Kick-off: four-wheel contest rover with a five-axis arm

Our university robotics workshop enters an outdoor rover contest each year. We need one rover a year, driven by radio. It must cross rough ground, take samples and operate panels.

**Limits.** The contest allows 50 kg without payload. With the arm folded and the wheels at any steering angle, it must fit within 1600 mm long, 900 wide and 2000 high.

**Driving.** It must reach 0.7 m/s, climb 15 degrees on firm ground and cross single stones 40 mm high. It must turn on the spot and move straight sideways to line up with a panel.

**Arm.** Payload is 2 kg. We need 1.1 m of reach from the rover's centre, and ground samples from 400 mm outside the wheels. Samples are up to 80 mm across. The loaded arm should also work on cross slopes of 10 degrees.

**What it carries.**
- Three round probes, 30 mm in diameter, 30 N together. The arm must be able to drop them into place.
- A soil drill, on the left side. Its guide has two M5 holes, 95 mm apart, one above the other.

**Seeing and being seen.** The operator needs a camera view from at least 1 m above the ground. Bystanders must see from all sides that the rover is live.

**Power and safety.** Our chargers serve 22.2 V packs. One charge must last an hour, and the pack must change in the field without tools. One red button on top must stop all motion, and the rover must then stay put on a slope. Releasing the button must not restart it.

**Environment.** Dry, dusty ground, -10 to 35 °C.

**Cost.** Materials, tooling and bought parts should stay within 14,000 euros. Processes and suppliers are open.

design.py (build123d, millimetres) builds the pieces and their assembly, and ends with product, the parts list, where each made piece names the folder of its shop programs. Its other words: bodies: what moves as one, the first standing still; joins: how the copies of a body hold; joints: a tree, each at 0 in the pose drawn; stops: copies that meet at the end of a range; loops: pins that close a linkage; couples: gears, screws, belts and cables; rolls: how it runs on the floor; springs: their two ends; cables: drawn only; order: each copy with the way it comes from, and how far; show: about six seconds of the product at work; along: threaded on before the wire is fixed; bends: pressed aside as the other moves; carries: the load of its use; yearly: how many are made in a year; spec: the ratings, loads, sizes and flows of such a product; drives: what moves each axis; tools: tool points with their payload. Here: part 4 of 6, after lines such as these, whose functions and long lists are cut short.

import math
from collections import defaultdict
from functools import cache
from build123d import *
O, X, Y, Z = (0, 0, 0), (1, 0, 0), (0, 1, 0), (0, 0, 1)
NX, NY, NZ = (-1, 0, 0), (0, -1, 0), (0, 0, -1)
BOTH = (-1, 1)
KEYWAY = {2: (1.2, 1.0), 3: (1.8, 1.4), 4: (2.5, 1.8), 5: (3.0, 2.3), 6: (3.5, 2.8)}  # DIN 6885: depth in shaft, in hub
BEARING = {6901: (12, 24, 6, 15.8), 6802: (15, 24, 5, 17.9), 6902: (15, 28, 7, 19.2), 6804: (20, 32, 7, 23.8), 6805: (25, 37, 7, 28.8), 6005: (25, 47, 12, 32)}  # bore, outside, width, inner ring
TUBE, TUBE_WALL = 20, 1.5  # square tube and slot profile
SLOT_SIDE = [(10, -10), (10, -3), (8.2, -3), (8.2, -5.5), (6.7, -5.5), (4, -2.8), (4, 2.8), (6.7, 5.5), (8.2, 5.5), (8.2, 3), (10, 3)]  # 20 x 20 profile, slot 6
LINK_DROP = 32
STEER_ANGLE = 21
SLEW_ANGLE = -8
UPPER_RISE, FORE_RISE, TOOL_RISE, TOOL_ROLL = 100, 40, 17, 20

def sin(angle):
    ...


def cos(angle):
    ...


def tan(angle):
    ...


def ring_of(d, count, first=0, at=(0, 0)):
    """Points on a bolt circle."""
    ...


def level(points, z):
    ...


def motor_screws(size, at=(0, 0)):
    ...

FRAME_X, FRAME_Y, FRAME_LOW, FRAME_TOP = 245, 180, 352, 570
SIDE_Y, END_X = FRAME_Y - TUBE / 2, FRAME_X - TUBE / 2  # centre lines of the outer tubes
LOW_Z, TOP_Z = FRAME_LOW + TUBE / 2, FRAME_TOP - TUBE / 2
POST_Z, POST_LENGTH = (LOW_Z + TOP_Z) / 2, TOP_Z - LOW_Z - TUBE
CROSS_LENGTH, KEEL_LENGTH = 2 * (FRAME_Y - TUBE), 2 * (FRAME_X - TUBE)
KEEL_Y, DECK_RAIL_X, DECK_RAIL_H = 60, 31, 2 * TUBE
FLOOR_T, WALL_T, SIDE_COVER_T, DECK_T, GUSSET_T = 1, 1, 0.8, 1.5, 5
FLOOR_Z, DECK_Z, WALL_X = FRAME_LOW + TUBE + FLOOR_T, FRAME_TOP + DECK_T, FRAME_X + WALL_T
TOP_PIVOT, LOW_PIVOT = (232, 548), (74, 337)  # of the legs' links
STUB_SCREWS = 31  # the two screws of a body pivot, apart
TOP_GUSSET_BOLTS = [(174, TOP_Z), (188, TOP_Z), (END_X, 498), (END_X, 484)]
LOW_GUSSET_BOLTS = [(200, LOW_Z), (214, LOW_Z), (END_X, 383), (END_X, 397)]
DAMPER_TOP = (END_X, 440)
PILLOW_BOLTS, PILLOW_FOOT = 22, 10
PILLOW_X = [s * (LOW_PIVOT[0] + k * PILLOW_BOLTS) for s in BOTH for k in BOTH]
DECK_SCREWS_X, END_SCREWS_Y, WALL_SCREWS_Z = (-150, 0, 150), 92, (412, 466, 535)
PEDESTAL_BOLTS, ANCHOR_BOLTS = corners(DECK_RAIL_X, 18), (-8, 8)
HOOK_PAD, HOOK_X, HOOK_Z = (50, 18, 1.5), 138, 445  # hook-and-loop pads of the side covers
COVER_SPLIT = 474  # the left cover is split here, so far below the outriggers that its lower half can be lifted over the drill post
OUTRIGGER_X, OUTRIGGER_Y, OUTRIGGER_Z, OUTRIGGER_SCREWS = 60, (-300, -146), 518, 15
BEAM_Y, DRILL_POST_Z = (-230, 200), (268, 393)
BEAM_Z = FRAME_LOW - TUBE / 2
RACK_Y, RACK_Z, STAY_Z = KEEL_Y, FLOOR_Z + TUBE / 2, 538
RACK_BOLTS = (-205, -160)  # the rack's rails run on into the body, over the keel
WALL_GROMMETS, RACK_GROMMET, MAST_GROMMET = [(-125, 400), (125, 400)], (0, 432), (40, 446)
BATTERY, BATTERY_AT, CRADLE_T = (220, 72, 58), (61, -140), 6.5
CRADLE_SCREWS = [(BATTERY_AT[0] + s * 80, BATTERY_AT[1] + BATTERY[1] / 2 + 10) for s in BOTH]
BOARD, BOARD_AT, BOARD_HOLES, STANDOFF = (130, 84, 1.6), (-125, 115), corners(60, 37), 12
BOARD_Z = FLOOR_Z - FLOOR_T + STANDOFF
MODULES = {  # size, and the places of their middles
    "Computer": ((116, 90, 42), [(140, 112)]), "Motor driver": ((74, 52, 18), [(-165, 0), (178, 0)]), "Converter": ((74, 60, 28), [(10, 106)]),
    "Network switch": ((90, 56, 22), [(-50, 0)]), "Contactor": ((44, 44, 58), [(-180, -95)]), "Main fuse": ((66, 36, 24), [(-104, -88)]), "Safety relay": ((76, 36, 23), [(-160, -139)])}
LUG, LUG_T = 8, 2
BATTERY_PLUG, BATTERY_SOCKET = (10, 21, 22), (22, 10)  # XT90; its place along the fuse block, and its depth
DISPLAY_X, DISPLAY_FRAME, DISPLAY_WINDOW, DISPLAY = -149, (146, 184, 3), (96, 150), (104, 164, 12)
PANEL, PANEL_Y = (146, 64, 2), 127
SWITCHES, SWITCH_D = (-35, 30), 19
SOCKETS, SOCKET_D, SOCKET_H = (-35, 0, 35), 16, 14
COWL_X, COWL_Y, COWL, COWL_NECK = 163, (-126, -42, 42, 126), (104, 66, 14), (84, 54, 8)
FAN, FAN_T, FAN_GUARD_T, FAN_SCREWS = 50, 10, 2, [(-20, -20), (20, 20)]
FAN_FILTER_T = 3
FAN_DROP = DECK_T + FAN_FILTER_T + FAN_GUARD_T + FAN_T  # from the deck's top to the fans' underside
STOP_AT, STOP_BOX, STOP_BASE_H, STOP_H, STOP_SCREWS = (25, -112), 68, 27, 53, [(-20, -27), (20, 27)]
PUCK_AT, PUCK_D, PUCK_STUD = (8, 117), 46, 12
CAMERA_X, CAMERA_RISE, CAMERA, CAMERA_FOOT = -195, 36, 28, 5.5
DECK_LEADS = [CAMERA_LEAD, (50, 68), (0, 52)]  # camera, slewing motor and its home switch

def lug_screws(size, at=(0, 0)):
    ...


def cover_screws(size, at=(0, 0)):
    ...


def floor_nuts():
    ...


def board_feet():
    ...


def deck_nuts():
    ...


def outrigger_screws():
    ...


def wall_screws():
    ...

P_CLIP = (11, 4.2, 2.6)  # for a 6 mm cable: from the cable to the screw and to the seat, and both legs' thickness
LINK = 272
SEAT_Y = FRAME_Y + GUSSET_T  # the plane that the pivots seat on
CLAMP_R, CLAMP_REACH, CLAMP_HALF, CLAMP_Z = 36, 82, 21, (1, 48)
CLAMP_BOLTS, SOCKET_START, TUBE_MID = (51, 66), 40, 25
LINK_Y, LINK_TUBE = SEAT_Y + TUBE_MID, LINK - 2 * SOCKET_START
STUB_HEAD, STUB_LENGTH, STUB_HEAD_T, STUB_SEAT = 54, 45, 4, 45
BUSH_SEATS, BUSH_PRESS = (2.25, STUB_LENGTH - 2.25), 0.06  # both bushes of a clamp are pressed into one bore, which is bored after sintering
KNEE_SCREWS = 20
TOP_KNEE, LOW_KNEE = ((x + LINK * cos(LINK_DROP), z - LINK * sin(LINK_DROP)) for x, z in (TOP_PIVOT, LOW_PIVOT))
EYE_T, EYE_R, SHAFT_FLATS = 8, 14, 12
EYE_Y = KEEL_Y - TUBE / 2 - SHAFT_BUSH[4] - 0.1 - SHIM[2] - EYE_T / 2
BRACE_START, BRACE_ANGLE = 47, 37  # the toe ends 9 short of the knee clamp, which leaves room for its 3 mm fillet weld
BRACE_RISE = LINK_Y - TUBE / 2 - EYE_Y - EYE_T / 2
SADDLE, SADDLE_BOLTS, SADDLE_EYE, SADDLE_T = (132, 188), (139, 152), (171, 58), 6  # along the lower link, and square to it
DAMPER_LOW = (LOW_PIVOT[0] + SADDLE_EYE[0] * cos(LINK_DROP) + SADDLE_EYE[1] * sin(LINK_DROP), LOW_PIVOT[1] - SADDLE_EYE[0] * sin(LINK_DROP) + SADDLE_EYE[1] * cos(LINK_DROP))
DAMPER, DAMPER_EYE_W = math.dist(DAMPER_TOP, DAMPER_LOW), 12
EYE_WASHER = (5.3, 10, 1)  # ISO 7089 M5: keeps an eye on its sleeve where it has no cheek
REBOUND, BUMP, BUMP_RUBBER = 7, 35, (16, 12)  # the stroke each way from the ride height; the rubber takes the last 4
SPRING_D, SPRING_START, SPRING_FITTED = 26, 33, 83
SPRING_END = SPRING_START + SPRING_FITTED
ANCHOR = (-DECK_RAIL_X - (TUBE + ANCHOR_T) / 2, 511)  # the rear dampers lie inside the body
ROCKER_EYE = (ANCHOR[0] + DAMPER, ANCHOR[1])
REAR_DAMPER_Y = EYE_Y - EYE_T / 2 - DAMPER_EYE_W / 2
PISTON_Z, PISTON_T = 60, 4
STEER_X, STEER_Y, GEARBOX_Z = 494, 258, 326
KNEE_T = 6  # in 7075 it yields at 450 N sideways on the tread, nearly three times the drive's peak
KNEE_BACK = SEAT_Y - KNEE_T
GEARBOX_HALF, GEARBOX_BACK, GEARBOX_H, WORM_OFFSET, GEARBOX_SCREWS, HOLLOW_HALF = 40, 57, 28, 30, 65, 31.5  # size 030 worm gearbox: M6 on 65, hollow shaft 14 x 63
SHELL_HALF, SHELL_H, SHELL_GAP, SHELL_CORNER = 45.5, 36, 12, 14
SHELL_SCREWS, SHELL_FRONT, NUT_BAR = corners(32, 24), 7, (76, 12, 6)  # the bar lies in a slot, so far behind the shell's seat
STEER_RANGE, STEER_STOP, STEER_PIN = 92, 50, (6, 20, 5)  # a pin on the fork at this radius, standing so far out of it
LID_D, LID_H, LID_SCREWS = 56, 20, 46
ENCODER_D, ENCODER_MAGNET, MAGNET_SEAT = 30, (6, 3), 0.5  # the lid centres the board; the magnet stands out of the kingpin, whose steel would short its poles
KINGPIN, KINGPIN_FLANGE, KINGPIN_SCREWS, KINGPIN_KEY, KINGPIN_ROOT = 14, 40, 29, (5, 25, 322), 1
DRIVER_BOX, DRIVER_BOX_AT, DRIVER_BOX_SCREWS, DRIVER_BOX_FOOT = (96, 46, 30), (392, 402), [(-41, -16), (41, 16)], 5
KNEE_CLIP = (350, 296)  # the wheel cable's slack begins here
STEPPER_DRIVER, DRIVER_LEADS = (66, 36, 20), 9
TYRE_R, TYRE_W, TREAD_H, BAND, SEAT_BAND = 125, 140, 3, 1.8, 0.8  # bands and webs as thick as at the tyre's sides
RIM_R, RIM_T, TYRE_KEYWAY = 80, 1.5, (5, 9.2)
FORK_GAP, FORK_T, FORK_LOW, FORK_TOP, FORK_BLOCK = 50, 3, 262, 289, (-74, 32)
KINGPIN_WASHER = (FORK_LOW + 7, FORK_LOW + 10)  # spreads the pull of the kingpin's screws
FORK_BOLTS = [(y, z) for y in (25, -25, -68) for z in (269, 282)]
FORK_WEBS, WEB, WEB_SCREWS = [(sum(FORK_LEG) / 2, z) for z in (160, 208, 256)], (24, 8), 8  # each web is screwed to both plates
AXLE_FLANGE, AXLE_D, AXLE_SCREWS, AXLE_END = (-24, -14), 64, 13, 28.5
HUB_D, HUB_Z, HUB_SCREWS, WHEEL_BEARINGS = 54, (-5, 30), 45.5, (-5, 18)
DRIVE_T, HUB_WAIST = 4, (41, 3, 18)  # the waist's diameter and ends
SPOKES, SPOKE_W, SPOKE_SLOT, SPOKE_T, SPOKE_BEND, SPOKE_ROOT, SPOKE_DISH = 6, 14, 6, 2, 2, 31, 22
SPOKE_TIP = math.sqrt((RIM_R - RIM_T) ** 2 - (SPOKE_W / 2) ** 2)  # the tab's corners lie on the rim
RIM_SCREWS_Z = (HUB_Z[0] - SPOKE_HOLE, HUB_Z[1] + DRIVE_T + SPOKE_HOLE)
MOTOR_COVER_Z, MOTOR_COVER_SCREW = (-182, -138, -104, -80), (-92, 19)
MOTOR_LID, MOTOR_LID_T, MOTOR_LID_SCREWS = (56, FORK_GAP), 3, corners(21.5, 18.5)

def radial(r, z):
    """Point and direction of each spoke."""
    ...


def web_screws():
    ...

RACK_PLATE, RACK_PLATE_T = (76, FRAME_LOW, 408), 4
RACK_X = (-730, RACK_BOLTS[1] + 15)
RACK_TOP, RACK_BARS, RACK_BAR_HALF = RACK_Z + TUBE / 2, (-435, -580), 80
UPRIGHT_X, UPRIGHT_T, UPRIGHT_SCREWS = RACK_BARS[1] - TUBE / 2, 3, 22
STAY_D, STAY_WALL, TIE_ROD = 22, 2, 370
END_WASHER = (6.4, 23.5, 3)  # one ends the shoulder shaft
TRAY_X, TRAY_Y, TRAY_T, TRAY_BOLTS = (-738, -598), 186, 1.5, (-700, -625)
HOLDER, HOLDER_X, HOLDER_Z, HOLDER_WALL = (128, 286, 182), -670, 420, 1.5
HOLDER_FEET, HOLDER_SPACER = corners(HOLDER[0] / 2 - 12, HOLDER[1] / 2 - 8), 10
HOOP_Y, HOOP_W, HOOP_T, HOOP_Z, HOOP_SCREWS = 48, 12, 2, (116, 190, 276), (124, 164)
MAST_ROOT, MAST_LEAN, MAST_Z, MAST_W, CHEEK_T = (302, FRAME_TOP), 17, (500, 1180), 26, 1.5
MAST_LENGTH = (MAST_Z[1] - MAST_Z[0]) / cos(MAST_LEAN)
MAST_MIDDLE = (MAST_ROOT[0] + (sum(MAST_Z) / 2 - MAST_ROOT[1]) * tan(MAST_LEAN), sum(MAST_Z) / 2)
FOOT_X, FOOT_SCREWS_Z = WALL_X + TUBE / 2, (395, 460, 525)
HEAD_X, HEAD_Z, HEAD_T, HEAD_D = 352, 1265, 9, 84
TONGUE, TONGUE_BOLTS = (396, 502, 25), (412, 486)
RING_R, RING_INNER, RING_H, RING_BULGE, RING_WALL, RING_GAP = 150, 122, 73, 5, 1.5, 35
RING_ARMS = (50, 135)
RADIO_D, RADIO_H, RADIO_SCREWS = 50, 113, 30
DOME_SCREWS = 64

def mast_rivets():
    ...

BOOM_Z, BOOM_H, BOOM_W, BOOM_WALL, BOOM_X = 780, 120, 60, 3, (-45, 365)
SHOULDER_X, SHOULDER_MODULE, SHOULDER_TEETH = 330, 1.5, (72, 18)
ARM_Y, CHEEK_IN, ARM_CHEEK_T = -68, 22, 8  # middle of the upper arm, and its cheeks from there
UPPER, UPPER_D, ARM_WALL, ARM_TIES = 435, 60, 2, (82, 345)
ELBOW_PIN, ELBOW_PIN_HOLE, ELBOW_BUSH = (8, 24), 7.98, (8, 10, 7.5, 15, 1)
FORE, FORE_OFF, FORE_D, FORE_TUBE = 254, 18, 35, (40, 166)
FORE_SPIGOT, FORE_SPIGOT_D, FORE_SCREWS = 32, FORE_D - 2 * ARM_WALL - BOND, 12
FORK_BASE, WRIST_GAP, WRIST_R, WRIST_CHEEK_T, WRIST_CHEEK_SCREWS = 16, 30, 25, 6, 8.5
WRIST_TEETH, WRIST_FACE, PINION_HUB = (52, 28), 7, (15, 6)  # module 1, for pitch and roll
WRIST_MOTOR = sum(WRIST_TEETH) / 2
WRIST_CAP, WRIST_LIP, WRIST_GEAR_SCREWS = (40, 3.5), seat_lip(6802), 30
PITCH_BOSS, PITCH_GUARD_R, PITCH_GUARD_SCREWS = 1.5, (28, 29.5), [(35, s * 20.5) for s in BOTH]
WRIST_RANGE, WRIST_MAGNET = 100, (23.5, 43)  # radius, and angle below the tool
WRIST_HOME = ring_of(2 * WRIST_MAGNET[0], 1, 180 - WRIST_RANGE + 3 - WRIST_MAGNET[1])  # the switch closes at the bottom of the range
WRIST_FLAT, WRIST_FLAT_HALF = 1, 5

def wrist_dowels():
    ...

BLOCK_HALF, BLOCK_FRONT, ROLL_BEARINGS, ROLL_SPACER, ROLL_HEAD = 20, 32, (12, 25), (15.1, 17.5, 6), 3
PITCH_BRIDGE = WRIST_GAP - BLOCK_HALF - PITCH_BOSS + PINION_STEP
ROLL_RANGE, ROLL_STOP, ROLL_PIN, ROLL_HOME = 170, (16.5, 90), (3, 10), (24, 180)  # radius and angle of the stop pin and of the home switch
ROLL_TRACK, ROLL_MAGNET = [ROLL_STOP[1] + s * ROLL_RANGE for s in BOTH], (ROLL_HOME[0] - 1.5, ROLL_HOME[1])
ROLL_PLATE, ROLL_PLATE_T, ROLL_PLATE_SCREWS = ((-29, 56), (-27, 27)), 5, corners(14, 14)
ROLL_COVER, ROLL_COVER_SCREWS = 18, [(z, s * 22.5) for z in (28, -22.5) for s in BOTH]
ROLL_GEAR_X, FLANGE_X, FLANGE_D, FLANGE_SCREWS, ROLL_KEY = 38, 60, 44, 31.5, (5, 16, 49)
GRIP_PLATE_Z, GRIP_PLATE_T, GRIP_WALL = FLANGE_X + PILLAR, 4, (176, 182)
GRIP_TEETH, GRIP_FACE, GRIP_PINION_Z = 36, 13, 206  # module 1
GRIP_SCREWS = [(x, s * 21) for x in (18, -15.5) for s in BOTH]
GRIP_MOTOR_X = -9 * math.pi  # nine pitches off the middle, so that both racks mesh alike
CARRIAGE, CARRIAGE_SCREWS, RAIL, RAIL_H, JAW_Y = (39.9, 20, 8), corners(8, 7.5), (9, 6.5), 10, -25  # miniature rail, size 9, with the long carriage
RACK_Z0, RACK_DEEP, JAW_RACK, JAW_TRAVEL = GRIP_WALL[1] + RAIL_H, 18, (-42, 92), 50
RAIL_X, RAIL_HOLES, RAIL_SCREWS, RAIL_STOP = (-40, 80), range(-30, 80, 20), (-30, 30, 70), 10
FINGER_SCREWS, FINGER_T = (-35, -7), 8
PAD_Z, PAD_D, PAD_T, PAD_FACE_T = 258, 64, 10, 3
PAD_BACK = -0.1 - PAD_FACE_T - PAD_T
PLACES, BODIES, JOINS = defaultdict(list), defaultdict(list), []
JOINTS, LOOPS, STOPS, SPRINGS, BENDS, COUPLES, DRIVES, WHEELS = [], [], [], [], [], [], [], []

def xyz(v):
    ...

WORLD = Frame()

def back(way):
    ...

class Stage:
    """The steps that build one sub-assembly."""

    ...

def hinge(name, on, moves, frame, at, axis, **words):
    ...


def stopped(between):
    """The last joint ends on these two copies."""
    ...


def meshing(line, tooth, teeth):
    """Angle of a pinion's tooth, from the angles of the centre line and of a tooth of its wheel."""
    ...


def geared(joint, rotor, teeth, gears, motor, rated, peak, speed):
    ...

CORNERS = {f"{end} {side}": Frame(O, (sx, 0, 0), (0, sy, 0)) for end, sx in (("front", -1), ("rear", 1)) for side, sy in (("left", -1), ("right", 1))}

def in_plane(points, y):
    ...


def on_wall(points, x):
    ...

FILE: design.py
# ---- Frame and electrics
def side_frame(side):
    s = Stage(f"{side} frame", CORNERS[f"rear {side}"])
    along, both_ends = (s.frame.y.Y, 0, 0), lambda bolts: in_plane([(k * x, z) for x, z in bolts for k in BOTH], FRAME_Y)
    rails = {LOW_Z: s.put("Low rail", (0, SIDE_Y, LOW_Z), x=along)}
    s.rivet_nuts(both_ends(LOW_GUSSET_BOLTS[:2]), Y, rails[LOW_Z])
    s.sleeves(both_ends([(END_X, LOW_Z)]), Y)
    s.sleeves([(x, SIDE_Y, FRAME_LOW + TUBE) for x in (0, *PILLOW_X)], Z)
    for end in ("front", "rear"):
        s.on(CORNERS[f"{end} {side}"])
        upright_tube = s.put("Right-hand post" if s.frame.x.X * s.frame.y.Y > 0 else "Left-hand post", (END_X, SIDE_Y, POST_Z), X, Z, way=Z, travel=20)
        s.rivet_nuts(in_plane(TOP_GUSSET_BOLTS[2:] + LOW_GUSSET_BOLTS[2:], FRAME_Y), Y, upright_tube)
        s.rivet_nuts([(FRAME_X, SIDE_Y, z) for z in WALL_SCREWS_Z], X, upright_tube)
        if end == "front":
            s.sleeves(in_plane([DAMPER_TOP], FRAME_Y - TUBE), NY)
    rails[TOP_Z] = s.put("Top rail", (0, SIDE_Y, TOP_Z), x=along, travel=20)
    s.rivet_nuts(both_ends(TOP_GUSSET_BOLTS[:2]), Y, rails[TOP_Z])
    s.rivet_nuts([(x, SIDE_Y, FRAME_TOP) for x in DECK_SCREWS_X], Z, rails[TOP_Z])
    s.sleeves(both_ends([(DECK_RAIL_X, TOP_Z)]), Y)
    if side == "left":
        s.sleeves([(x, SIDE_Y, FRAME_TOP) for x in outrigger_screws()], Z)
    s.put("Hook pad", (END_X, FRAME_Y, HOOK_Z), Y, Z, travel=10, glue=upright_tube)
    for end in ("front", "rear"):
        s.on(CORNERS[f"{end} {side}"])
        s.step([s.copy(piece, (0, FRAME_Y + GUSSET_T / 2, 0), x=X, y=Z) for piece in ("Top gusset", "Low gusset")], Y, 20)
        s.screws("Button screw M4x14", in_plane(TOP_GUSSET_BOLTS + LOW_GUSSET_BOLTS, SEAT_Y), Y)
        for z, rail in rails.items():
            s.put("Hook pad", (HOOK_X, FRAME_Y, z), Y, X, travel=10, glue=rail)
    return s


def frame_and_floor(s):
    s.step([s.copy("Keel rail", (0, k * KEEL_Y, LOW_Z), x=X) for k in BOTH], Z, 30)
    for k in BOTH:
        s.put("End rail", (k * END_X, 0, LOW_Z), x=Y, way=(k, 0, 0), travel=20)
    g = Stage("floor")
    sheet = g.put("Floor", (0, 0, FLOOR_Z - FLOOR_T / 2))
    g.set_in("Clinch nut M3", level(floor_nuts(), FLOOR_Z - FLOOR_T), NZ, "press", sheet)
    g.set_in("Standoff", level(board_feet(), FLOOR_Z - FLOOR_T), Z, "press", sheet)
    s.mount(g, Z, 20)
    for side, k in (("left", -1), ("right", 1)):
        s.mount(side_frame(side), (0, k, 0), 60)
        s.screws("Button screw M5x40", [(j * END_X, k * SEAT_Y, LOW_Z) for j in BOTH], (0, k, 0))
    for tag in CORNERS:
        lower_link(s, tag)
    s.on(WORLD, "chassis")
    s.put("Drill beam", (0, sum(BEAM_Y) / 2, BEAM_Z), x=Y, way=NZ, travel=40)
    s.bolts("Button screw M5x50", [(0, k * SIDE_Y, FLOOR_Z) for k in BOTH], Z, FLOOR_T + 2 * TUBE, nut="Flange")
    s.put("Drill post", (0, BEAM_Y[0] - TUBE / 2, sum(DRILL_POST_Z) / 2), NY, Z, travel=20)
    s.sleeves([(0, BEAM_Y[0] - TUBE, BEAM_Z)], NY)
    s.screws("Button screw M5x35", [(0, BEAM_Y[0] - TUBE, BEAM_Z)], NY)


def electrics(s):
    s.step([s.copy(name, (*at, FLOOR_Z)) for name, (_, places) in MODULES.items() for at in places], Z, 220)
    s.screws("Button screw M3x6", level(floor_nuts()[len(CRADLE_SCREWS):], FLOOR_Z + LUG_T), Z)
    s.put("Power board", (*BOARD_AT, BOARD_Z), travel=200)
    s.screws("Button screw M3x6", level(board_feet(), BOARD_Z + BOARD[2]), Z)
    s.put("Battery cradle", (*BATTERY_AT, FLOOR_Z), travel=25)
    s.detour((0, -120, 0))
    s.screws("Button screw M3x8", level(CRADLE_SCREWS, FLOOR_Z + 3), Z)
    for k in BOTH:
        g = Stage(f"deck rail {k}")
        g.put("Deck rail", (k * DECK_RAIL_X, 0, TOP_Z), x=Y)
        for _, y in PEDESTAL_BOLTS[:2]:
            g.put("Slot nut M5", (k * DECK_RAIL_X, y, TOP_Z - TUBE - SLOT_SIDE[5][0]), NZ, X, way=(0, y, 0), travel=CROSS_LENGTH / 2)
        s.mount(g, Z, 50)
        for j in BOTH:
            s.screws("Button screw M5x35", [(k * DECK_RAIL_X, j * FRAME_Y, TOP_Z)], (0, j, 0))


def side_cover(s, piece, side, zs, travel):
    """It sits on the pads between these heights, whose two halves are glued on and hold each other by hook and loop."""
    cover = s.put(piece, (0, side * (FRAME_Y + HOOK_PAD[2] + SIDE_COVER_T / 2), 0), x=X, y=Z, way=(0, side, 0), travel=travel)
    pads = [f"Hook pad-{k}" for k, at in enumerate(PLACES["Hook pad"], 1) if side * at.position.Y > 0 and zs[0] < at.position.Z < zs[1]]
    JOINS.extend([cover, pad, "glue"] for pad in pads)


def battery_and_cover(s):
    """They go on last and come off first, without tools."""
    pack = s.put("Battery", (*BATTERY_AT, FLOOR_Z + CRADLE_T), travel=25)
    s.detour((0, -200, 0))
    s.tie("Battery strap", (*BATTERY_AT, FLOOR_Z), Z, X, pack)  # the strap closes by hook and loop
    size, ((x, y),) = MODULES["Main fuse"]
    s.put("Battery plug", (x + BATTERY_SOCKET[0], y, FLOOR_Z + size[2] - BATTERY_SOCKET[1]), travel=BATTERY_SOCKET[1] + 5, press="Main fuse-1")
    s.detour((0, -150, 0))
    side_cover(s, "Lower cover", -1, (FRAME_LOW, COVER_SPLIT), 40)
    s.detour((0, 0, 22), (0, -90, 0))  # over the drill post, and under the outriggers
    side_cover(s, "Side cover", 1, (FRAME_LOW, FRAME_TOP), 80)


def wall(piece, end):
    g = Stage(piece.lower())
    sheet = g.put(piece, (end * (FRAME_X + WALL_T / 2), 0, 0), x=Y, y=Z)
    for y, z in WALL_GROMMETS + [MAST_GROMMET if end > 0 else RACK_GROMMET]:
        g.put("Grommet", (end * WALL_X, y, z), (end, 0, 0), travel=12, snap=sheet)
    return g


def end_walls(s):
    for end, piece, screw in ((1, "Rear wall", "Button screw M5x35"), (-1, "Front wall", "Button screw M5x40")):
        g = Stage(f"end tube {end}")
        tube = g.put("End tube", (end * END_X, 0, TOP_Z), x=(0, -end, 0))
        g.rivet_nuts([(end * END_X, k * (END_SCREWS_Y + TUBE), FRAME_TOP) for k in BOTH], Z, tube)
        g.rivet_nuts([(end * FRAME_X, k * END_SCREWS_Y, TOP_Z) for k in BOTH], (end, 0, 0), tube)
        if end > 0:
            g.sleeves([(FRAME_X - TUBE, 0, TOP_Z)], NX)
        s.mount(g, Z, 30)
        s.mount(wall(piece, end), (end, 0, 0), 25)  # it is lowered between the frame and the knee plates, and pushed home
        s.screws("Button screw M4x10", on_wall(wall_screws(), end * WALL_X), (end, 0, 0))
        if end < 0:
            s.put("Rack plate", (-WALL_X - RACK_PLATE_T / 2, 0, 0), x=Y, y=Z, way=NX, travel=20)
        s.screws(screw, [(end * (WALL_X + RACK_PLATE_T * (end < 0)), k * KEEL_Y, LOW_Z) for k in BOTH], (end, 0, 0))
    s.put("Mast foot", (FOOT_X, 0, POST_Z), X, Z, travel=20)
    s.sleeves([(FOOT_X, -TUBE / 2, z) for z in FOOT_SCREWS_Z], NY)
    s.sleeves([(WALL_X + TUBE, 0, z) for z in (LOW_Z, TOP_Z)], X)
    for z, out in ((LOW_Z, NZ), (TOP_Z, Z)):
        s.bolts("Button screw M5x50", [(WALL_X + TUBE, 0, z)], X, 2 * TUBE + WALL_T, nut="Flange")
        s.detour(Vector(out) * 40)


def front_rack(s):
    g = Stage("rack")
    g.step([g.copy("Rack rail", (sum(RACK_X) / 2, k * RACK_Y, RACK_Z), x=X) for k in BOTH], NX, 20)
    bars = g.many("Rack bar", [(x, 0, RACK_TOP + TUBE / 2) for x in RACK_BARS], Z, 20, Y)
    tops = [(x, k * RACK_Y, RACK_TOP + TUBE) for x in RACK_BARS for k in BOTH]
    g.sleeves(tops, Z)
    g.bolts("Button screw M5x50", tops, Z, 2 * TUBE, nut="Flange")
    g.rivet_nuts([(UPRIGHT_X, k * UPRIGHT_SCREWS, RACK_TOP + TUBE / 2) for k in BOTH], NX, bars[1])
    g.put("Rack upright", (UPRIGHT_X - UPRIGHT_T / 2, 0, 0), x=Y, y=Z, way=NX, travel=20)
    g.screws("Button screw M4x12", [(UPRIGHT_X - UPRIGHT_T, k * UPRIGHT_SCREWS, RACK_TOP + TUBE / 2) for k in BOTH], NX)
    g.put("Rack tray", (0, 0, RACK_TOP + TRAY_T / 2), travel=20)
    g.bolts("Button screw M5x30", [(x, k * RACK_Y, RACK_TOP + TRAY_T) for x in TRAY_BOLTS for k in BOTH], Z, TRAY_T + TUBE, nut="Flange")
    s.mount(g, NX, 160)
    roots = [(x, k * RACK_Y) for x in RACK_BOLTS for k in BOTH]
    s.many("Large washer M5", level(roots, FRAME_LOW), NZ, 10)
    s.bolts("Button screw M5x50", level(roots, FRAME_LOW - 1.5), NZ, 1.5 + FLOOR_T + 2 * TUBE, nut="Flange")
    s.detour((0, 0, 200))
    s.put("Rack stay", (UPRIGHT_X, 0, STAY_Z), X, way=Z, travel=60)
    s.put("Tie rod", (-FRAME_X + 12, 0, STAY_Z), X, way=NX, travel=TIE_ROD + 5)
    for piece, x in (("End washer", -FRAME_X), ("Lock nut M6", END_WASHER[2] - FRAME_X)):
        s.put(piece, (x, 0, STAY_Z), X, travel=30)
        s.detour((0, 0, 60))
    s.put("Lock nut M6", (UPRIGHT_X - UPRIGHT_T, 0, STAY_Z), NX, travel=15)
    h = Stage("holder", WORLD.moved((HOLDER_X, 0, HOLDER_Z)))
    box = h.put("Probe holder")
    h.put("Edge binding", travel=HOLDER[2] + 10, glue=box)
    h.put("Arch binding", (-HOLDER[0] / 2, 0, 0), way=NX, travel=20, glue=box)
    for k in BOTH:
        h.put("Hoop", (k * (HOLDER[0] + HOOP_T) / 2, 0, 0), x=Y, y=Z, way=(k, 0, 0), travel=20)
        h.screws("Tapping screw 2.9x9.5", [(k * (HOLDER[0] / 2 + HOOP_T), j * HOOP_Y, z) for j in BOTH for z in HOOP_SCREWS], (k, 0, 0))
    s.many("Foot spacer", [(HOLDER_X + x, y, RACK_TOP + TRAY_T) for x, y in HOLDER_FEET], Z, 10)
    s.mount(h, Z, 200)
    s.screws("Tapping screw 3.5x22", [(HOLDER_X + x, y, RACK_TOP) for x, y in HOLDER_FEET], NZ)


def mast():
    g = Stage("mast")
    middle, along = Vector(MAST_MIDDLE[0], 0, MAST_MIDDLE[1]), Vector(sin(MAST_LEAN), 0, cos(MAST_LEAN))
    core = g.put("Mast core", middle, Vector(Y).cross(along), along)
    for k in BOTH:
        g.put("Mast bush", middle + along * k * MAST_LENGTH / 2, along * k, Y, travel=12, glue=core)
    for k in BOTH:
        cheek = g.put("Mast cheek", (0, k * (TUBE + CHEEK_T) / 2, 0), x=X, y=Z, way=(0, k, 0), travel=20)
        g.set_in("Mast rivet", in_plane(mast_rivets(), k * (TUBE / 2 + CHEEK_T)), (0, k, 0), "stake", cheek, core)
    head = WORLD.moved((HEAD_X, 0, HEAD_Z))
    h = Stage("mast head", head)
    h.put("Mast head")
    for k in BOTH:
        r = Stage(f"ring half {k}", head.moved((0, 0, RING_H / 2), z=(0, 0, k)))
        ring = r.put("Light ring")
        JOINS.append([r.step([r.copy("LED strip", (0, 0, 14 * k))], None, 0, in_place="threaded")[0], ring, "glue"])
        h.mount(r, (0, k, 0), 160)
        for angle in RING_ARMS:
            way = Vector(cos(angle), k * sin(angle), 0)
            h.screws("Tapping screw 3.5x13", [way * (RING_INNER - 4.3) + Vector(0, 0, RING_H / 2)], -way)
    h.put("Radio", (0, 0, HEAD_T), travel=80)
    h.screws("Button screw M4x12", level(ring_of(RADIO_SCREWS, 2, 90), 3), NZ)
    h.step([h.copy(f"Dome camera {part}") for part in ("housing", "bezel", "bubble", "eye")], NZ, 20)
    h.screws("Button screw M4x16", level(ring_of(DOME_SCREWS, 3, 180), HEAD_T), Z)
    h.put("Antenna", (0, 0, HEAD_T + RADIO_H), travel=20)
    g.mount(h, NX, 260)
    g.bolts("Button screw M4x30", [(x, -TUBE / 2 - CHEEK_T, HEAD_Z + TONGUE[2] / 2) for x in TONGUE_BOLTS], NY, TUBE + 2 * CHEEK_T)
    return g


def deck():
    g = Stage("deck", WORLD.moved((0, 0, DECK_Z)))
    sheet = g.put("Deck", (0, 0, -DECK_T / 2))
    g.set_in("Clinch nut M3", level(deck_nuts(), -DECK_T), NZ, "press", sheet)
    for at in DECK_LEADS:
        g.put("Deck grommet", (*at, 0), travel=10, snap=sheet)
    d = Stage("display", g.frame)
    bezel = d.put("Display frame", (DISPLAY_X, 0, DISPLAY_FRAME[2] / 2))
    d.put("Display", (DISPLAY_X, 0, 0), way=NZ, travel=20, glue=bezel)
    g.mount(d, Z, 30)
    g.screws("Button screw M3x8", level(cover_screws(DISPLAY_FRAME, (DISPLAY_X, 0)), DISPLAY_FRAME[2]), Z)
    for piece, y, parts, places, size in (("Switch panel", PANEL_Y, ["Panel switch", "Reset button"], SWITCHES, SWITCH_D), ("Socket panel", -PANEL_Y, ["Panel socket"] * len(SOCKETS), SOCKETS, SOCKET_D)):
        d = Stage(piece.lower(), g.frame.moved((DISPLAY_X, y, 0)))
        d.put(piece, (0, 0, PANEL[2] / 2))
        d.step([d.copy(part, (x, 0, PANEL[2])) for part, x in zip(parts, places)], Z, 35)
        d.many(f"Panel nut M{size}", [(x, 0, 0) for x in places], NZ, 35)
        g.mount(d, Z, 40)
        g.screws("Button screw M3x6", level(cover_screws(PANEL, (DISPLAY_X, y)), PANEL[2]), Z)
    g.many("Fan cowl", [(COWL_X, y, 0) for y in COWL_Y], Z, 20)
    # the fans' struts look down, so they blow into the body; the upper guard keeps the filter off the blades
    for piece, drop in (("Fan filter", DECK_T + FAN_FILTER_T), ("Fan guard", FAN_DROP - FAN_T), ("Fan", FAN_DROP), ("Fan guard", FAN_DROP + FAN_GUARD_T)):
        g.step([g.copy(piece, (COWL_X, y, -drop)) for y in COWL_Y], NZ, 20)
    g.screws("Tapping screw 3.5x25", [(COWL_X + x, c + y, -FAN_DROP - FAN_GUARD_T) for c in COWL_Y for x, y in FAN_SCREWS], NZ)
    g.step([g.copy(f"Stop {part}", (*STOP_AT, 0)) for part in ("base", "lid", "collar", "head")], Z, 30)
    g.screws("Button screw M4x8", [(STOP_AT[0] + x, STOP_AT[1] + y, -DECK_T) for x, y in STOP_SCREWS], NZ)
    g.put("Satellite aerial", (*PUCK_AT, 0), travel=20)
    g.put(f"Panel nut M{PUCK_STUD}", (*PUCK_AT, -DECK_T), NZ, travel=20)
    d = Stage("deck camera", g.frame.moved((CAMERA_X, SIDE_Y, 0)))
    d.put("Camera bracket")
    d.put("Deck camera", (8, 0, CAMERA_RISE + CAMERA / 2), NX, Z, travel=20)
    d.screws("Button screw M3x10", [(14, 0, CAMERA_RISE + CAMERA / 2 + k * 5) for k in BOTH], X)
    g.mount(d, Z, 20)
    return g

def outriggers(s):
    for k in BOTH:
        g = Stage(f"outrigger {k}", WORLD.moved((k * OUTRIGGER_X, 0, OUTRIGGER_Z)))
        g.put("Outrigger hanger", (0, -SIDE_Y, 0))
        g.put("Outrigger", (0, sum(OUTRIGGER_Y) / 2, 0), x=Y, way=NY, travel=40)
        g.screws("Button screw M5x16", [(0, OUTRIGGER_Y[1] + 4, 0)], Y)
        s.mount(g, NY, 60)
    s.screws("Tapping screw 4.8x38", [(x, -SIDE_Y, DECK_Z) for x in outrigger_screws()], Z)
    side_cover(s, "Upper cover", -1, (COVER_SPLIT, FRAME_TOP), 125)  # over the outriggers' free ends
    s.put("Outrigger tie", (0, OUTRIGGER_Y[0] - 1, OUTRIGGER_Z), x=X, y=Z, way=NY, travel=20)
    s.screws("Button screw M5x16", [(k * OUTRIGGER_X, OUTRIGGER_Y[0] - 2, OUTRIGGER_Z) for k in BOTH], NY)


# ---- Legs
def link(g, pivot, tube, clamp):
    """A tube with a clamp on each end; x runs along it from the pivot at the body."""
    g.on(g.frame.turned((pivot[0], 0, pivot[1]), Y, LINK_DROP))
    name = g.put(tube, (LINK / 2, LINK_Y, 0), x=X)
    for piece, x, along in ((clamp, 0, 1), ("Knee clamp", LINK, -1)):
        body = g.put(piece, (x, SEAT_Y, 0), Y, (along, 0, 0), way=(-along, 0, 0), travel=CLAMP_REACH - SOCKET_START + 4)
        g.many("Lock nut M5", [(x + along * u, SEAT_Y + 10, 0) for u in CLAMP_BOLTS], NY, 14, X)
        g.screws("Cap screw M5x40", [(x + along * u, SEAT_Y + CLAMP_Z[1] - 5, 0) for u in CLAMP_BOLTS], Y)
        for seat, way in zip(BUSH_SEATS, (NY, Y)) if piece != "Root clamp" else ():
            g.put("Bush 40" if piece == "Top clamp" else "Bush 30", (x, SEAT_Y + seat, 0), way, travel=22, press=body)
    return name


def lower_link(s, tag):
    corner, front, body = CORNERS[tag], tag.startswith("front"), f"{tag} lower link"
    g = Stage(body, corner, body)
    tube = link(g, LOW_PIVOT, "Saddle tube" if front else "Wishbone tube", "Root clamp")
    weldment = Stage(f"{tag} wishbone", g.frame, body)  # TIG welded in 6061, which keeps about 100 MPa beside the seam; the drive's peak sideways brings 57
    weldment.steps = g.steps[:1]
    middle = (BRACE_START + BRACE_RISE / 2 * tan(BRACE_ANGLE), LINK_Y - TUBE / 2 - BRACE_RISE / 2, 0)
    brace = weldment.put("Brace" if front else "Rear brace", middle, (cos(BRACE_ANGLE), -sin(BRACE_ANGLE), 0), (sin(BRACE_ANGLE), cos(BRACE_ANGLE), 0), way=NY, travel=20, weld=tube)
    weldment.on(corner)
    weldment.put("Brace eye" if front else "Rocker", (LOW_PIVOT[0], EYE_Y, LOW_PIVOT[1]), x=X, y=Z, way=NY, travel=20, weld=brace)
    g.steps[:1] = weldment.steps
    g.many("Lock nut M5", [(x, SEAT_Y + 10, z) for x, z in ring_of(STUB_SCREWS, 2, 90 + LINK_DROP)], NY, 18, X)
    if front:
        g.put("Saddle riser", (sum(SADDLE) / 2, LINK_Y, TUBE), x=X, travel=20)
        g.sleeves([(x, LINK_Y, 1.5 * TUBE) for x in SADDLE_BOLTS], Z)
        g.put("Damper saddle", (0, LINK_Y, 0), x=X, travel=20)
        g.bolts("Cap screw M5x55", [(x, LINK_Y, 1.5 * TUBE + SADDLE_T) for x in SADDLE_BOLTS], Z, 2 * TUBE + SADDLE_T, nut="Flange")
    g.on(corner)
    for y, flange in ((SIDE_Y, Y), (KEEL_Y, NY)):
        b, at = Stage(f"{tag} pillow block at {y:.0f}", corner), Vector(LOW_PIVOT[0], y, LOW_PIVOT[1])
        b.put("Bush 16", at + Vector(flange) * TUBE / 2, flange, travel=20, press=b.put("Pillow block", at, Y, Z))
        g.mount(b, NX, 70)
    g.put("Shim ring", (LOW_PIVOT[0], EYE_Y + EYE_T / 2, LOW_PIVOT[1]), Y, way=NX, travel=50)
    pin = Stage(f"{tag} leg shaft", corner.moved((LOW_PIVOT[0], SEAT_Y, LOW_PIVOT[1]), Z, Y), body)
    pin.put("Leg shaft")
    pin.put("Root cap", (0, 0, STUB_LENGTH + STUB_HEAD_T / 2), travel=10)
    pin.screws("Countersunk screw M4x12", [(0, 0, STUB_LENGTH + STUB_HEAD_T)], Z)
    g.mount(pin, Y, 225)
    g.screws("Button screw M5x45", in_plane(ring_of(STUB_SCREWS, 2, 90, LOW_PIVOT), SEAT_Y + STUB_LENGTH + STUB_HEAD_T), Y)
    g.put("Large washer M6", (LOW_PIVOT[0], EYE_Y - EYE_T / 2, LOW_PIVOT[1]), NY, travel=5)
    g.screws("Button screw M6x12", [(LOW_PIVOT[0], EYE_Y - EYE_T / 2 - 1.6, LOW_PIVOT[1])], NY)
    s.on(corner, "chassis")
    s.mount(g, NZ, 240)
    for y in (KEEL_Y, SIDE_Y):  # the shaft holds both blocks in line while they are bolted
        s.bolts("Button screw M5x40", [(x, y, FLOOR_Z) for x in PILLOW_X[2:]], Z, FLOOR_T + TUBE + PILLOW_FOOT, X)
        if y == KEEL_Y:  # its nuts go in sideways, past the brace
            s.detour((0, 40, 0))


def link_angle(fixed, moving, length):
    """How far the lower link rises until the damper has this length."""
    a, b = (math.dist(p, LOW_PIVOT) for p in (fixed, moving))
    spread = lambda c: math.degrees(math.acos((a * a + b * b - c * c) / (2 * a * b)))
    return round(spread(DAMPER) - spread(length), 2)


def damper(s, tag):
    corner, front = CORNERS[tag], tag.startswith("front")
    fixed, moving, y = (DAMPER_TOP, DAMPER_LOW, LINK_Y) if front else (ANCHOR, ROCKER_EYE, REAR_DAMPER_Y)
    top, low = (Vector(x, y, z) for x, z in (fixed, moving))
    along, tube, piston = (low - top).normalized(), f"{tag} damper", f"{tag} damper rod"
    g = Stage(tube, corner.moved(top, Vector(Y).cross(along), along), tube)
    parts = [g.copy("Damper body"), g.copy("Damper rod", body=piston), g.copy("Bump rubber", (0, 0, SPRING_END - BUMP_RUBBER[1]), body=piston)]
    g.step(parts, Z, 0)
    BENDS.append([parts[2], parts[0]])
    spring = g.put("Front spring" if front else "Rear spring", (0, 0, SPRING_START), travel=120, glue=parts[0])  # only at this end: the other turns a little on its retainer as the spring works
    g.put("Spring retainer", (0, 0, SPRING_END), travel=20, body=piston)
    g.put("Damper rod end", travel=20, body=piston)
    for z, body in ((0, "chassis"), (DAMPER, f"{tag} lower link")):
        g.put("Eye sleeve", (0, -DAMPER_EYE_W / 2, z), Y, travel=16, body=body)
    s.on(corner, "chassis")
    if front:
        s.put("Damper post", (top.X, FRAME_Y, top.Z), Y, X, travel=40)
    s.mount(g, X if front else NZ, 40)
    face, washer = Vector(Y) * DAMPER_EYE_W / 2, Vector(Y) * EYE_WASHER[2]
    s.put("Washer M5", top + face, Y, travel=5)
    if front:
        s.bolts("Cap screw M5x65", [top + face + washer], Y, (top + face + washer).Y - FRAME_Y + TUBE, nut="Flange")
    else:
        s.screws("Cap screw M5x25", [top + face + washer], Y)
    s.on(corner, f"{tag} lower link")
    if front:
        s.bolts("Cap screw M5x30", [low + Vector(Y) * TUBE / 2], Y, TUBE)
    else:
        s.put("Washer M5", low - face, NY, travel=5)
        s.bolts("Cap screw M5x30", [low + face + Vector(Y) * EYE_T], Y, EYE_T + DAMPER_EYE_W + EYE_WASHER[2])
    axis, ends = corner.x.cross(Vector(Z)), [link_angle(fixed, moving, DAMPER + stroke) for stroke in (REBOUND, -BUMP)]
    hinge(f"{tag} leg", "chassis", f"{tag} lower link", corner, (LOW_PIVOT[0], LINK_Y, LOW_PIVOT[1]), axis, range=ends, holds_by="load")  # the spring holds it against the wheel's load
    stopped(parts[:2])
    hinge(f"{tag} damper eye", "chassis", tube, corner, top, axis)
    JOINTS.append({"name": f"{tag} damper stroke", "type": "slide", "on": tube, "moves": piston, "at": xyz(g.frame.point((0, 0, PISTON_Z))), "axis": xyz(g.frame.z), "range": [-BUMP, REBOUND]})
    LOOPS.append({"between": [piston, f"{tag} lower link"], "at": xyz(corner.point(low)), "axis": xyz(axis)})
    SPRINGS.append({"copy": spring, "from": [tube, xyz(g.frame.point((0, 0, SPRING_START)))], "to": [piston, xyz(g.frame.point((0, 0, SPRING_END)))]})


def steer_angle(tag):
    return -STEER_ANGLE * CORNERS[tag].x.X


def fork_frame(tag):
    corner = CORNERS[tag]
    return corner.turned((STEER_X, STEER_Y, 0), Z, steer_angle(tag) * corner.x.X * corner.y.Y)


def wheel_fork(tag):
    fork, wheel, frame = f"{tag} fork", f"{tag} wheel", fork_frame(tag)
    axle = frame.moved((0, 0, TYRE_R), X, Y)
    g, side = Stage(fork, frame, fork), FORK_GAP / 2 + FORK_T
    g.pins("Stop pin 6x20", [(0, -STEER_STOP, FORK_TOP + STEER_PIN[2] - STEER_PIN[1])], Z, g.put("Fork block", x=(frame.y.cross(frame.z).dot(frame.x), 0, 0)))
    g.pins("Dowel 6x12", level(ring_of(KINGPIN_SCREWS, 2), FORK_TOP - 12), Z, g.put("Kingpin", x=X, travel=20))
    g.put("Kingpin washer", (0, 0, sum(KINGPIN_WASHER) / 2), x=X, way=NZ, travel=20)
    g.screws("Cap screw M5x20", level(ring_of(KINGPIN_SCREWS, 4, 45), KINGPIN_WASHER[0]), NZ)
    g.put("Key 5x25", (KINGPIN / 2 - KEYWAY[5][0], 0, KINGPIN_KEY[2]), X, Z, travel=10)
    g.put("Fork plate", (FORK_T / 2 - side, 0, 0), x=Y, y=Z, way=NX, travel=20)
    webs = g.step([g.copy("Fork web", (0, w, z), x=X) for w, z in FORK_WEBS], X, 20)
    g.screws("Button screw M4x10", on_wall(web_screws(), -side), NX)
    g.put("Bush 8", (0, FORK_WEBS[-1][0], FORK_WEBS[-1][1] + WEB[1] / 2), x=X, travel=10, press=webs[-1])
    m = Stage(f"{tag} wheel drive", axle, fork)
    stub_axle = m.put("Axle", x=X)
    motor = m.gearmotor(42, (0, 0, AXLE_FLANGE[0]), Z, NY, X, wheel)
    m.screws("Cap screw M4x16", level(motor_screws(42), AXLE_FLANGE[1]), Z)
    g.mount(m, X, 40)
    g.put("Fork plate", (side - FORK_T / 2, 0, 0), x=Y, y=Z, way=X, travel=20)
    g.bolts("Cap screw M4x65", on_wall(FORK_BOLTS, side), X, 2 * side)
    g.screws("Button screw M4x10", on_wall(web_screws(), side), X)
    g.put("Motor cover", (0, 0, TYRE_R), Y, Z, way=NY, travel=110)
    g.put("Motor lid", (0, MOTOR_COVER_Z[0] + MOTOR_LID_T, TYRE_R), NY, Z, travel=10)
    g.screws("Tapping screw 2.9x9.5", [(x, MOTOR_COVER_Z[0], TYRE_R + z) for z, x in MOTOR_LID_SCREWS], NY)
    g.motor_plug(42, (0, AXLE_FLANGE[0], TYRE_R), Y, Z)
    for k in BOTH:
        g.screws("Button screw M4x10", [(k * side, sum(AXLE_FLANGE) / 2, TYRE_R + j * AXLE_SCREWS) for j in BOTH], (k, 0, 0))
        g.screws("Tapping screw 3.5x13", [(k * side, MOTOR_COVER_SCREW[0], TYRE_R + MOTOR_COVER_SCREW[1])], (k, 0, 0))
    w = Stage(wheel, axle, wheel)
    hub = w.put("Hub", x=X)
    for z, way in zip(WHEEL_BEARINGS, (NZ, Z)):
        w.bearing(6805, (0, 0, z), Z, way, 20, fork, hub)
    spokes = w.put("Inner spider", (0, 0, HUB_Z[0]), NZ, X, travel=20)
    w.screws("Button screw M4x10", level(ring_of(HUB_SCREWS, SPOKES, 30), HUB_Z[0] - SPOKE_T), NZ)
    r = Stage(f"{tag} rim", axle, wheel)
    rim = r.put("Rim", x=X)
    for at, way in radial(RIM_R, RIM_SCREWS_Z[1]):
        r.set_in("Clinch nut M4", [at], way, "press", rim)
    w.mount(r, Z, 150)
    for at, way in radial(RIM_R, RIM_SCREWS_Z[0]):
        w.set_in("Spoke rivet", [at], way, "stake", rim, spokes)
    tyre = w.put("Tyre", x=X, travel=150, glue=rim)
    g.on(axle)
    g.mount(w, Z, 120)
    g.put("Circlip 25", (0, 0, WHEEL_BEARINGS[1] + BEARING[6805][2]), travel=20, snap=stub_axle)
    g.on(axle, wheel)
    g.put("Drive flange", x=X, travel=60)
    g.put("Outer spider", (0, 0, HUB_Z[1] + DRIVE_T), x=X, travel=60)
    g.screws("Button screw M4x14", level(ring_of(HUB_SCREWS, SPOKES, 30), HUB_Z[1] + DRIVE_T + SPOKE_T), Z)
    for at, way in radial(SPOKE_TIP - SPOKE_T, RIM_SCREWS_Z[1]):
        g.screws("Button screw M4x6", [at], back(way))
        g.detour((0, 0, 30))
    hinge(f"{tag} drive", fork, wheel, axle, O, axle.z * -CORNERS[tag].y.Y)
    DRIVES.append({"joint": f"{tag} drive", "by": motor, "rated": 8, "peak": 20, "speed": 384, "brake": True})
    WHEELS.append([f"{tag} drive", tyre])
    return g


def knee(tag):
    corner, body, fork = CORNERS[tag], f"{tag} knee", f"{tag} fork"
    g = Stage(body, corner.moved((STEER_X, STEER_Y, GEARBOX_Z)), body)
    unit = [g.copy(part, O, Y, NX) for part in ("Steering gearbox", "Stepper stator", "Stepper end bell")]
    g.on(fork_frame(tag))
    output = g.copy("Steering output", (0, 0, GEARBOX_Z), x=X, body=fork)
    g.step(unit + [output], Z, 0)
    g.on(corner.moved((STEER_X, STEER_Y, GEARBOX_Z)))
    for k, piece in zip(BOTH, ("Lower shell", "Gearbox shell")):
        h = Stage(f"{tag} {piece.lower()}", g.frame, body)
        h.put(piece, O, (0, 0, k), Y)
        h.put("Nut bar", (0, SEAT_Y - STEER_Y + SHELL_FRONT + NUT_BAR[2] / 2, k * SHELL_SCREWS[1][1]), Y, X, way=(0, 0, -k), travel=SHELL_H)
        g.mount(h, (0, 0, k), 45)
        g.screws("Countersunk screw M6x16", level(ring_of(GEARBOX_SCREWS, 4, 45), k * SHELL_H), (0, 0, k))
    g.mount(wheel_fork(tag), NZ, 90)
    kingpin, pin, shell = (f"{piece}-{len(PLACES[piece])}" for piece in ("Kingpin", "Stop pin 6x20", "Lower shell"))
    g.put("Circlip 14", (0, 0, HOLLOW_HALF), travel=20, body=fork, snap=kingpin)
    g.put("Magnet", (0, 0, SHELL_H - ENCODER_MAGNET[1]), travel=10, body=fork, glue=kingpin)
    g.on(corner)
    g.put("Knee plate", (0, SEAT_Y - KNEE_T / 2, 0), x=X, y=Z, way=NY, travel=20)
    g.screws("Button screw M5x20", [(STEER_X + x, KNEE_BACK, GEARBOX_Z + z) for x, z in SHELL_SCREWS], NY)
    g.put("Stepper driver", *in_plane([DRIVER_BOX_AT], KNEE_BACK), NY, X, travel=20)
    g.screws("Button screw M3x6", in_plane(lug_screws(STEPPER_DRIVER, DRIVER_BOX_AT), KNEE_BACK - LUG_T), NY)
    g.put("Driver box", *in_plane([DRIVER_BOX_AT], KNEE_BACK), NY, X, travel=DRIVER_BOX[2])
    g.screws("Cap screw M4x10", [(DRIVER_BOX_AT[0] + x, KNEE_BACK - DRIVER_BOX_FOOT, DRIVER_BOX_AT[1] + z) for x, z in DRIVER_BOX_SCREWS], NY)
    g.put("P-clip", (KNEE_CLIP[0], KNEE_BACK, KNEE_CLIP[1]), NY, Z, travel=12)
    g.screws("Button screw M4x8", [(KNEE_CLIP[0], KNEE_BACK - P_CLIP[2], KNEE_CLIP[1] + P_CLIP[0])], NY)
    hinge(f"{tag} steer", body, fork, corner, (STEER_X, STEER_Y, GEARBOX_Z), Z, range=[k * STEER_RANGE - steer_angle(tag) for k in BOTH])
    stopped([pin, shell])
    DRIVES.append({"joint": f"{tag} steer", "by": [unit[0], output], "rated": 17, "peak": 22, "speed": 45, "brake": True})
    return g


def leg(s, tag):
    corner, upper, body = CORNERS[tag], f"{tag} upper link", f"{tag} knee"
    g = Stage(upper, corner, upper)
    link(g, TOP_PIVOT, "Link tube", "Top clamp")
    s.on(corner, "chassis")
    s.mount(g, Y, 60)
    s.put("Top stub", (TOP_PIVOT[0], SEAT_Y, TOP_PIVOT[1]), Y, Z)
    s.screws("Cap screw M5x50", in_plane(ring_of(STUB_SCREWS, 2, 90, TOP_PIVOT), SEAT_Y + STUB_SEAT), Y)
    s.on(corner, body)
    s.mount(knee(tag), X, 300)
    for x, z in (TOP_KNEE, LOW_KNEE):
        s.put("Knee stub", (x, SEAT_Y, z), Y, X, travel=52)
        s.screws("Cap screw M5x50", in_plane(ring_of(KNEE_SCREWS, 4, 0, (x, z)), SEAT_Y + STUB_SEAT), Y)
    lid = Stage(f"{tag} encoder", corner.moved((STEER_X, STEER_Y, GEARBOX_Z + SHELL_H)), body)
    cap = lid.put("Encoder lid", x=X)
    lid.put("Steering encoder", (0, 0, 4.6), way=NZ, travel=10, glue=cap)
    s.on(lid.frame)
    s.mount(lid, Y, 80)
    s.screws("Tapping screw 2.9x9.5", level(ring_of(LID_SCREWS, 2), 3), Z)
    axis = corner.x.cross(Vector(Z))
    hinge(f"{tag} knee pivot", f"{tag} lower link", body, corner, (LOW_KNEE[0], LINK_Y, LOW_KNEE[1]), axis)
    hinge(f"{tag} top pivot", "chassis", upper, corner, (TOP_PIVOT[0], LINK_Y, TOP_PIVOT[1]), axis)
    LOOPS.append({"between": [upper, body], "at": xyz(corner.point((TOP_KNEE[0], LINK_Y, TOP_KNEE[1]))), "axis": xyz(axis)})


# ---- Arm
SLEW = WORLD.turned(O, Z, 180 + SLEW_ANGLE)
BOOM = SLEW.moved((0, 0, BOOM_Z))
UPPER_ARM = BOOM.turned((SHOULDER_X, ARM_Y, 0), NY, UPPER_RISE)
ELBOW = UPPER_ARM.turned((UPPER, 0, 0), NY, FORE_RISE - UPPER_RISE)
FOREARM = ELBOW.moved((0, 0, FORE_OFF))
WRIST = FOREARM.turned((FORE, 0, 0), NY, TOOL_RISE - FORE_RISE)
TOOL = WRIST.turned(O, X, TOOL_ROLL).moved(O, Z, X)


def upright(angle):
    return (cos(angle), 0, sin(angle))


def gripper():
    g = Stage("gripper", TOOL, "tool")
    housing = g.put("Gripper body")
    for x, y in GRIP_SCREWS:
        g.put("Insert M4", (x, y, GRIP_PLATE_Z + GRIP_PLATE_T), NZ, travel=12, press=housing)  # knurled, and melted in
    motor = g.gearmotor(26, (GRIP_MOTOR_X, 0, GRIP_WALL[0]), Z, X, X, "grip pinion", 90, socket=NX)
    g.screws("Countersunk screw M3x12", level(motor_screws(26, at=(GRIP_MOTOR_X, 0)), GRIP_WALL[1]), Z)
    gear = g.pinion("Grip pinion", 26, (GRIP_MOTOR_X, 0, GRIP_PINION_Z), NZ, X, Z, GRIP_FACE + 3.5, "grip pinion")
    hinge("grip", "tool", "grip pinion", TOOL, (GRIP_MOTOR_X, 0, GRIP_PINION_Z), -TOOL.z, range=[0, round(math.degrees(JAW_TRAVEL / (GRIP_TEETH / 2)), 2)])
    DRIVES.append({"joint": "grip", "by": motor, "rated": 2.2, "peak": 3.5, "speed": 114, "brake": True})
    for body, x in (("lower jaw", X), ("upper jaw", NX)):
        j = Stage(body, TOOL.moved(O, x), body)
        rack = j.put("Jaw rack")
        j.step([j.copy("Jaw rail"), j.copy("Jaw carriage", body="tool")], NZ, 20)
        j.screws("Cap screw M3x8", [(u, JAW_Y, RACK_Z0 - 3) for u in RAIL_SCREWS], NZ)
        stop = j.put("Jaw stop", way=NZ, travel=20)
        j.screws("Cap screw M3x20", [(JAW_RACK[1] - RAIL_STOP / 2, JAW_Y, GRIP_WALL[0] + 2)], NZ)
        j.put("Finger", travel=20)
        j.screws("Cap screw M4x16", [(u, JAW_Y, RACK_Z0 + RACK_DEEP + FINGER_T) for u in FINGER_SCREWS], Z)
        pad = j.put("Jaw pad", (PAD_BACK, 0, PAD_Z), X, travel=20)
        j.screws("Tapping screw 3.5x13", [(PAD_BACK - 6, 0, PAD_Z)], NX)
        j.put("Pad rubber", (PAD_BACK + PAD_T + PAD_FACE_T / 2, 0, PAD_Z), X, travel=20, glue=pad)
        g.on(j.frame)
        g.mount(j, NY, 80)
        g.screws("Cap screw M3x8", [(u, JAW_Y + v, GRIP_WALL[0] + 0.5) for u, v in CARRIAGE_SCREWS], NZ)
        JOINTS.append({"name": body, "type": "slide", "on": "tool", "moves": body, "at": xyz(j.frame.point((0, JAW_Y, RACK_Z0 - 3))), "axis": xyz(-j.frame.x), "range": [0, JAW_TRAVEL]})
        COUPLES.append({"follows": body, "drive": "grip", "ratio": round(math.radians(GRIP_TEETH / 2), 5), "between": [rack, gear]})
        STOPS.append({"joint": body, "at": JAW_TRAVEL, "between": [stop, housing]})
    return g


def wrist():
    g = Stage("wrist", WRIST.moved(O, X, Y), "wrist")
    housing = g.put("Wrist block")
    g.magnet(*WRIST_MAGNET, -BLOCK_HALF, Z, housing)
    gear = g.put("Pitch gear", (0, 0, BLOCK_HALF), travel=20)
    g.screws("Countersunk screw M4x14", level(ring_of(WRIST_GEAR_SCREWS, 4, 45), BLOCK_HALF + PITCH_BOSS + WRIST_FACE), Z)
    t = Stage("roll spindle", TOOL, "tool")
    t.put("Roll spindle")
    t.bearing(6902, (0, 0, ROLL_BEARINGS[0]), Z, Z, 50, "tool", housing, "wrist")
    t.put("Spacer 15", (0, 0, ROLL_BEARINGS[0] + BEARING[6902][2]), travel=45)
    t.bearing(6902, (0, 0, ROLL_BEARINGS[1]), Z, Z, 40, "tool", housing, "wrist")
    g.mount(t, X, 30)
    face = WRIST.moved((BLOCK_FRONT, 0, 0), Z, X)
    m, key = Stage("roll drive", face, "wrist"), meshing(0, TOOL_ROLL, WRIST_TEETH)
    pin, = m.pins("Stop pin 3x10", level(ring_of(2 * ROLL_STOP[0], 1, ROLL_STOP[1]), 0), Z, m.put("Roll plate", (0, 0, ROLL_PLATE_T / 2)))
    home, = ring_of(2 * ROLL_HOME[0], 1, ROLL_HOME[1])
    m.home_switch((*home, ROLL_GEAR_X - BLOCK_FRONT), NZ, (*home, 0), NZ)
    motor = m.gearmotor(26, (WRIST_MOTOR, 0, 0), Z, X, (cos(key), sin(key), 0), "roll pinion", socket=NX)
    m.motor_plug(26, (WRIST_MOTOR, 0, 0), Z, NX)  # it points down behind the block, and its lead stays 30 inside the fork's base at every pitch
    m.screws("Countersunk screw M3x10", level(motor_screws(26, at=(WRIST_MOTOR, 0)), ROLL_PLATE_T), Z)
    small = m.pinion("Roll pinion", 26, (WRIST_MOTOR, 0, ROLL_GEAR_X - BLOCK_FRONT), Z, (cos(key), sin(key), 0), Z, WRIST_FACE + PINION_HUB[1] / 2, "roll pinion")
    g.mount(m, X, 120)
    g.on(face)
    g.screws("Countersunk screw M4x12", level(ROLL_PLATE_SCREWS, ROLL_PLATE_T), Z)
    g.on(TOOL, "tool")
    g.put("Spacer 15", (0, 0, BLOCK_FRONT), travel=35)
    g.put("Key 5x16", (BEARING[6902][0] / 2 - KEYWAY[5][0], 0, ROLL_KEY[2]), X, Z, travel=8)
    w = Stage("roll gear", TOOL, "tool")
    large = w.put("Roll gear")
    w.magnet(*ROLL_MAGNET, ROLL_GEAR_X, Z, large)
    g.mount(w, Z, 30)
    g.put("Large washer M5", (0, 0, FLANGE_X), travel=10)
    g.screws("Button screw M5x10", [(0, 0, FLANGE_X + 1.5)], Z)
    g.on(face, "wrist")
    g.put("Roll cover", (0, 0, ROLL_PLATE_T), travel=35)
    g.screws("Cap screw M3x20", level(ROLL_COVER_SCREWS, ROLL_PLATE_T + ROLL_COVER - 2.5), Z)
    g.on(TOOL, "tool")
    g.many("Pillar", level(ring_of(FLANGE_SCREWS, 4, 45), FLANGE_X), Z, 12)
    g.put("Gripper plate", (0, 0, GRIP_PLATE_Z + GRIP_PLATE_T / 2), travel=20)
    g.screws("Countersunk screw M4x12", level(ring_of(FLANGE_SCREWS, 4, 45), GRIP_PLATE_Z + GRIP_PLATE_T), Z)
    g.mount(gripper(), Z, 40)
    for x, y in GRIP_SCREWS:
        g.screws("Cap screw M4x12", [(x, y, GRIP_PLATE_Z)], NZ)
        g.detour((0, 2 * y, 0))
    g.motor_plug(26, (GRIP_MOTOR_X, 0, GRIP_WALL[0]), Z, NX)
    hinge("tool roll", "wrist", "tool", WRIST, (ROLL_BEARINGS[1], 0, 0), WRIST.x, range=[k * ROLL_RANGE - TOOL_ROLL for k in BOTH])
    stopped([pin, large])
    hinge("roll motor", "wrist", "roll pinion", WRIST, (BLOCK_FRONT, 0, WRIST_MOTOR), WRIST.x)
    geared("tool roll", "roll motor", WRIST_TEETH, [small, large], motor, 3.8, 6, 60)
    return g, gear


def forearm():
    g = Stage("forearm", FOREARM, "forearm")
    tube = g.put("Forearm tube", (FORE_TUBE[0], 0, 0), X, Z)
    knuckle = g.put("Elbow knuckle", (0, 0, -FORE_OFF), Y, X, way=NX, travel=FORE_SPIGOT + 5, glue=tube)
    g.put("Elbow pin", (0, CHEEK_IN + ARM_CHEEK_T - ELBOW_PIN[1], -FORE_OFF), Y, travel=20, press=knuckle)
    fork = g.put("Wrist fork", (FORE_TUBE[1], 0, 0), NX, Z, way=X, travel=FORE_SPIGOT + 5, glue=tube)
    for k in BOTH:
        g.pins("Dowel 8x14", [(FORE - x, k * (WRIST_GAP + WRIST_CHEEK_T - 14), z) for x, z in wrist_dowels()], (0, k, 0), fork)
        g.screws("Button screw M5x10", [(x, 0, k * FORE_D / 2) for x in (FORE_TUBE[0] + FORE_SCREWS, FORE_TUBE[1] - FORE_SCREWS)], (0, 0, k))
    hand, large = wrist()
    outside, key = WRIST_GAP + WRIST_CHEEK_T, meshing(0, 180 + TOOL_RISE - FORE_RISE, WRIST_TEETH)
    inside = FOREARM.moved((FORE, WRIST_GAP, 0), NX, NY)
    at_motor = inside.moved((WRIST_MOTOR, 0, 0))
    for k, piece in ((1, "Wrist drive cheek"), (-1, "Wrist idle cheek")):
        c, out = Stage(piece.lower(), FOREARM.moved((FORE, 0, 0)), "forearm"), (0, k, 0)
        cheek = c.put(piece, (0, k * (outside - WRIST_CHEEK_T / 2), 0), out, NX)
        c.bearing(6802, (0, k * (outside - BEARING[6802][2]), 0), out, out, 10, "wrist", cheek)
        if k > 0:
            c.on(at_motor)
            motor = c.bridged_motor(cheek, WRIST_CHEEK_T, key, "pitch pinion")
            c.on(inside)
            c.put("Pitch guard", travel=20)
            c.screws("Button screw M3x8", level(PITCH_GUARD_SCREWS, 3), Z)
        else:
            (x, z), = WRIST_HOME
            c.home_switch((-x, -BLOCK_HALF, -z), NY, (-x, -WRIST_GAP, -z), Y)
        g.on(FOREARM, "forearm")
        g.mount(c, out, 40)
        if k > 0:
            g.mount(hand, NY, 80)
            g.on(at_motor)
            small = g.bridge("Pitch", PITCH_BRIDGE, WRIST_FACE, key, "Cap screw M4x16")
    g.on(WRIST, "wrist")
    g.put("Wrist shaft", O, Y, NZ, travel=80)
    g.on(FOREARM, "forearm")
    for k in BOTH:  # the cheeks stand on their dowels, and are screwed tight with the shaft in both bearings
        g.screws("Button screw M5x14", [(FORE_TUBE[1] + FORK_BASE / 2, k * outside, j * WRIST_CHEEK_SCREWS) for j in BOTH], (0, k, 0))
    g.on(WRIST, "wrist")
    g.screws("Set screw M5x10", [(0, 0, WRIST_FLAT - (BEARING[6802][0] - 0.01) / 2 - 10)], NZ)
    for k in BOTH:
        g.put("Wrist cap", (0, k * outside, 0), (0, k, 0), travel=10)
        g.screws("Black screw M6x12", [(0, k * (outside + WRIST_CAP[1]), 0)], (0, k, 0))
    hinge("wrist", "forearm", "wrist", WRIST, O, -WRIST.y, range=[k * WRIST_RANGE + FORE_RISE - TOOL_RISE for k in BOTH])
    hinge("wrist motor", "forearm", "pitch pinion", FOREARM, (FORE - WRIST_MOTOR, outside, 0), -WRIST.y)
    geared("wrist", "wrist motor", WRIST_TEETH, [small, large], motor, 14, 19, 40)
    return g
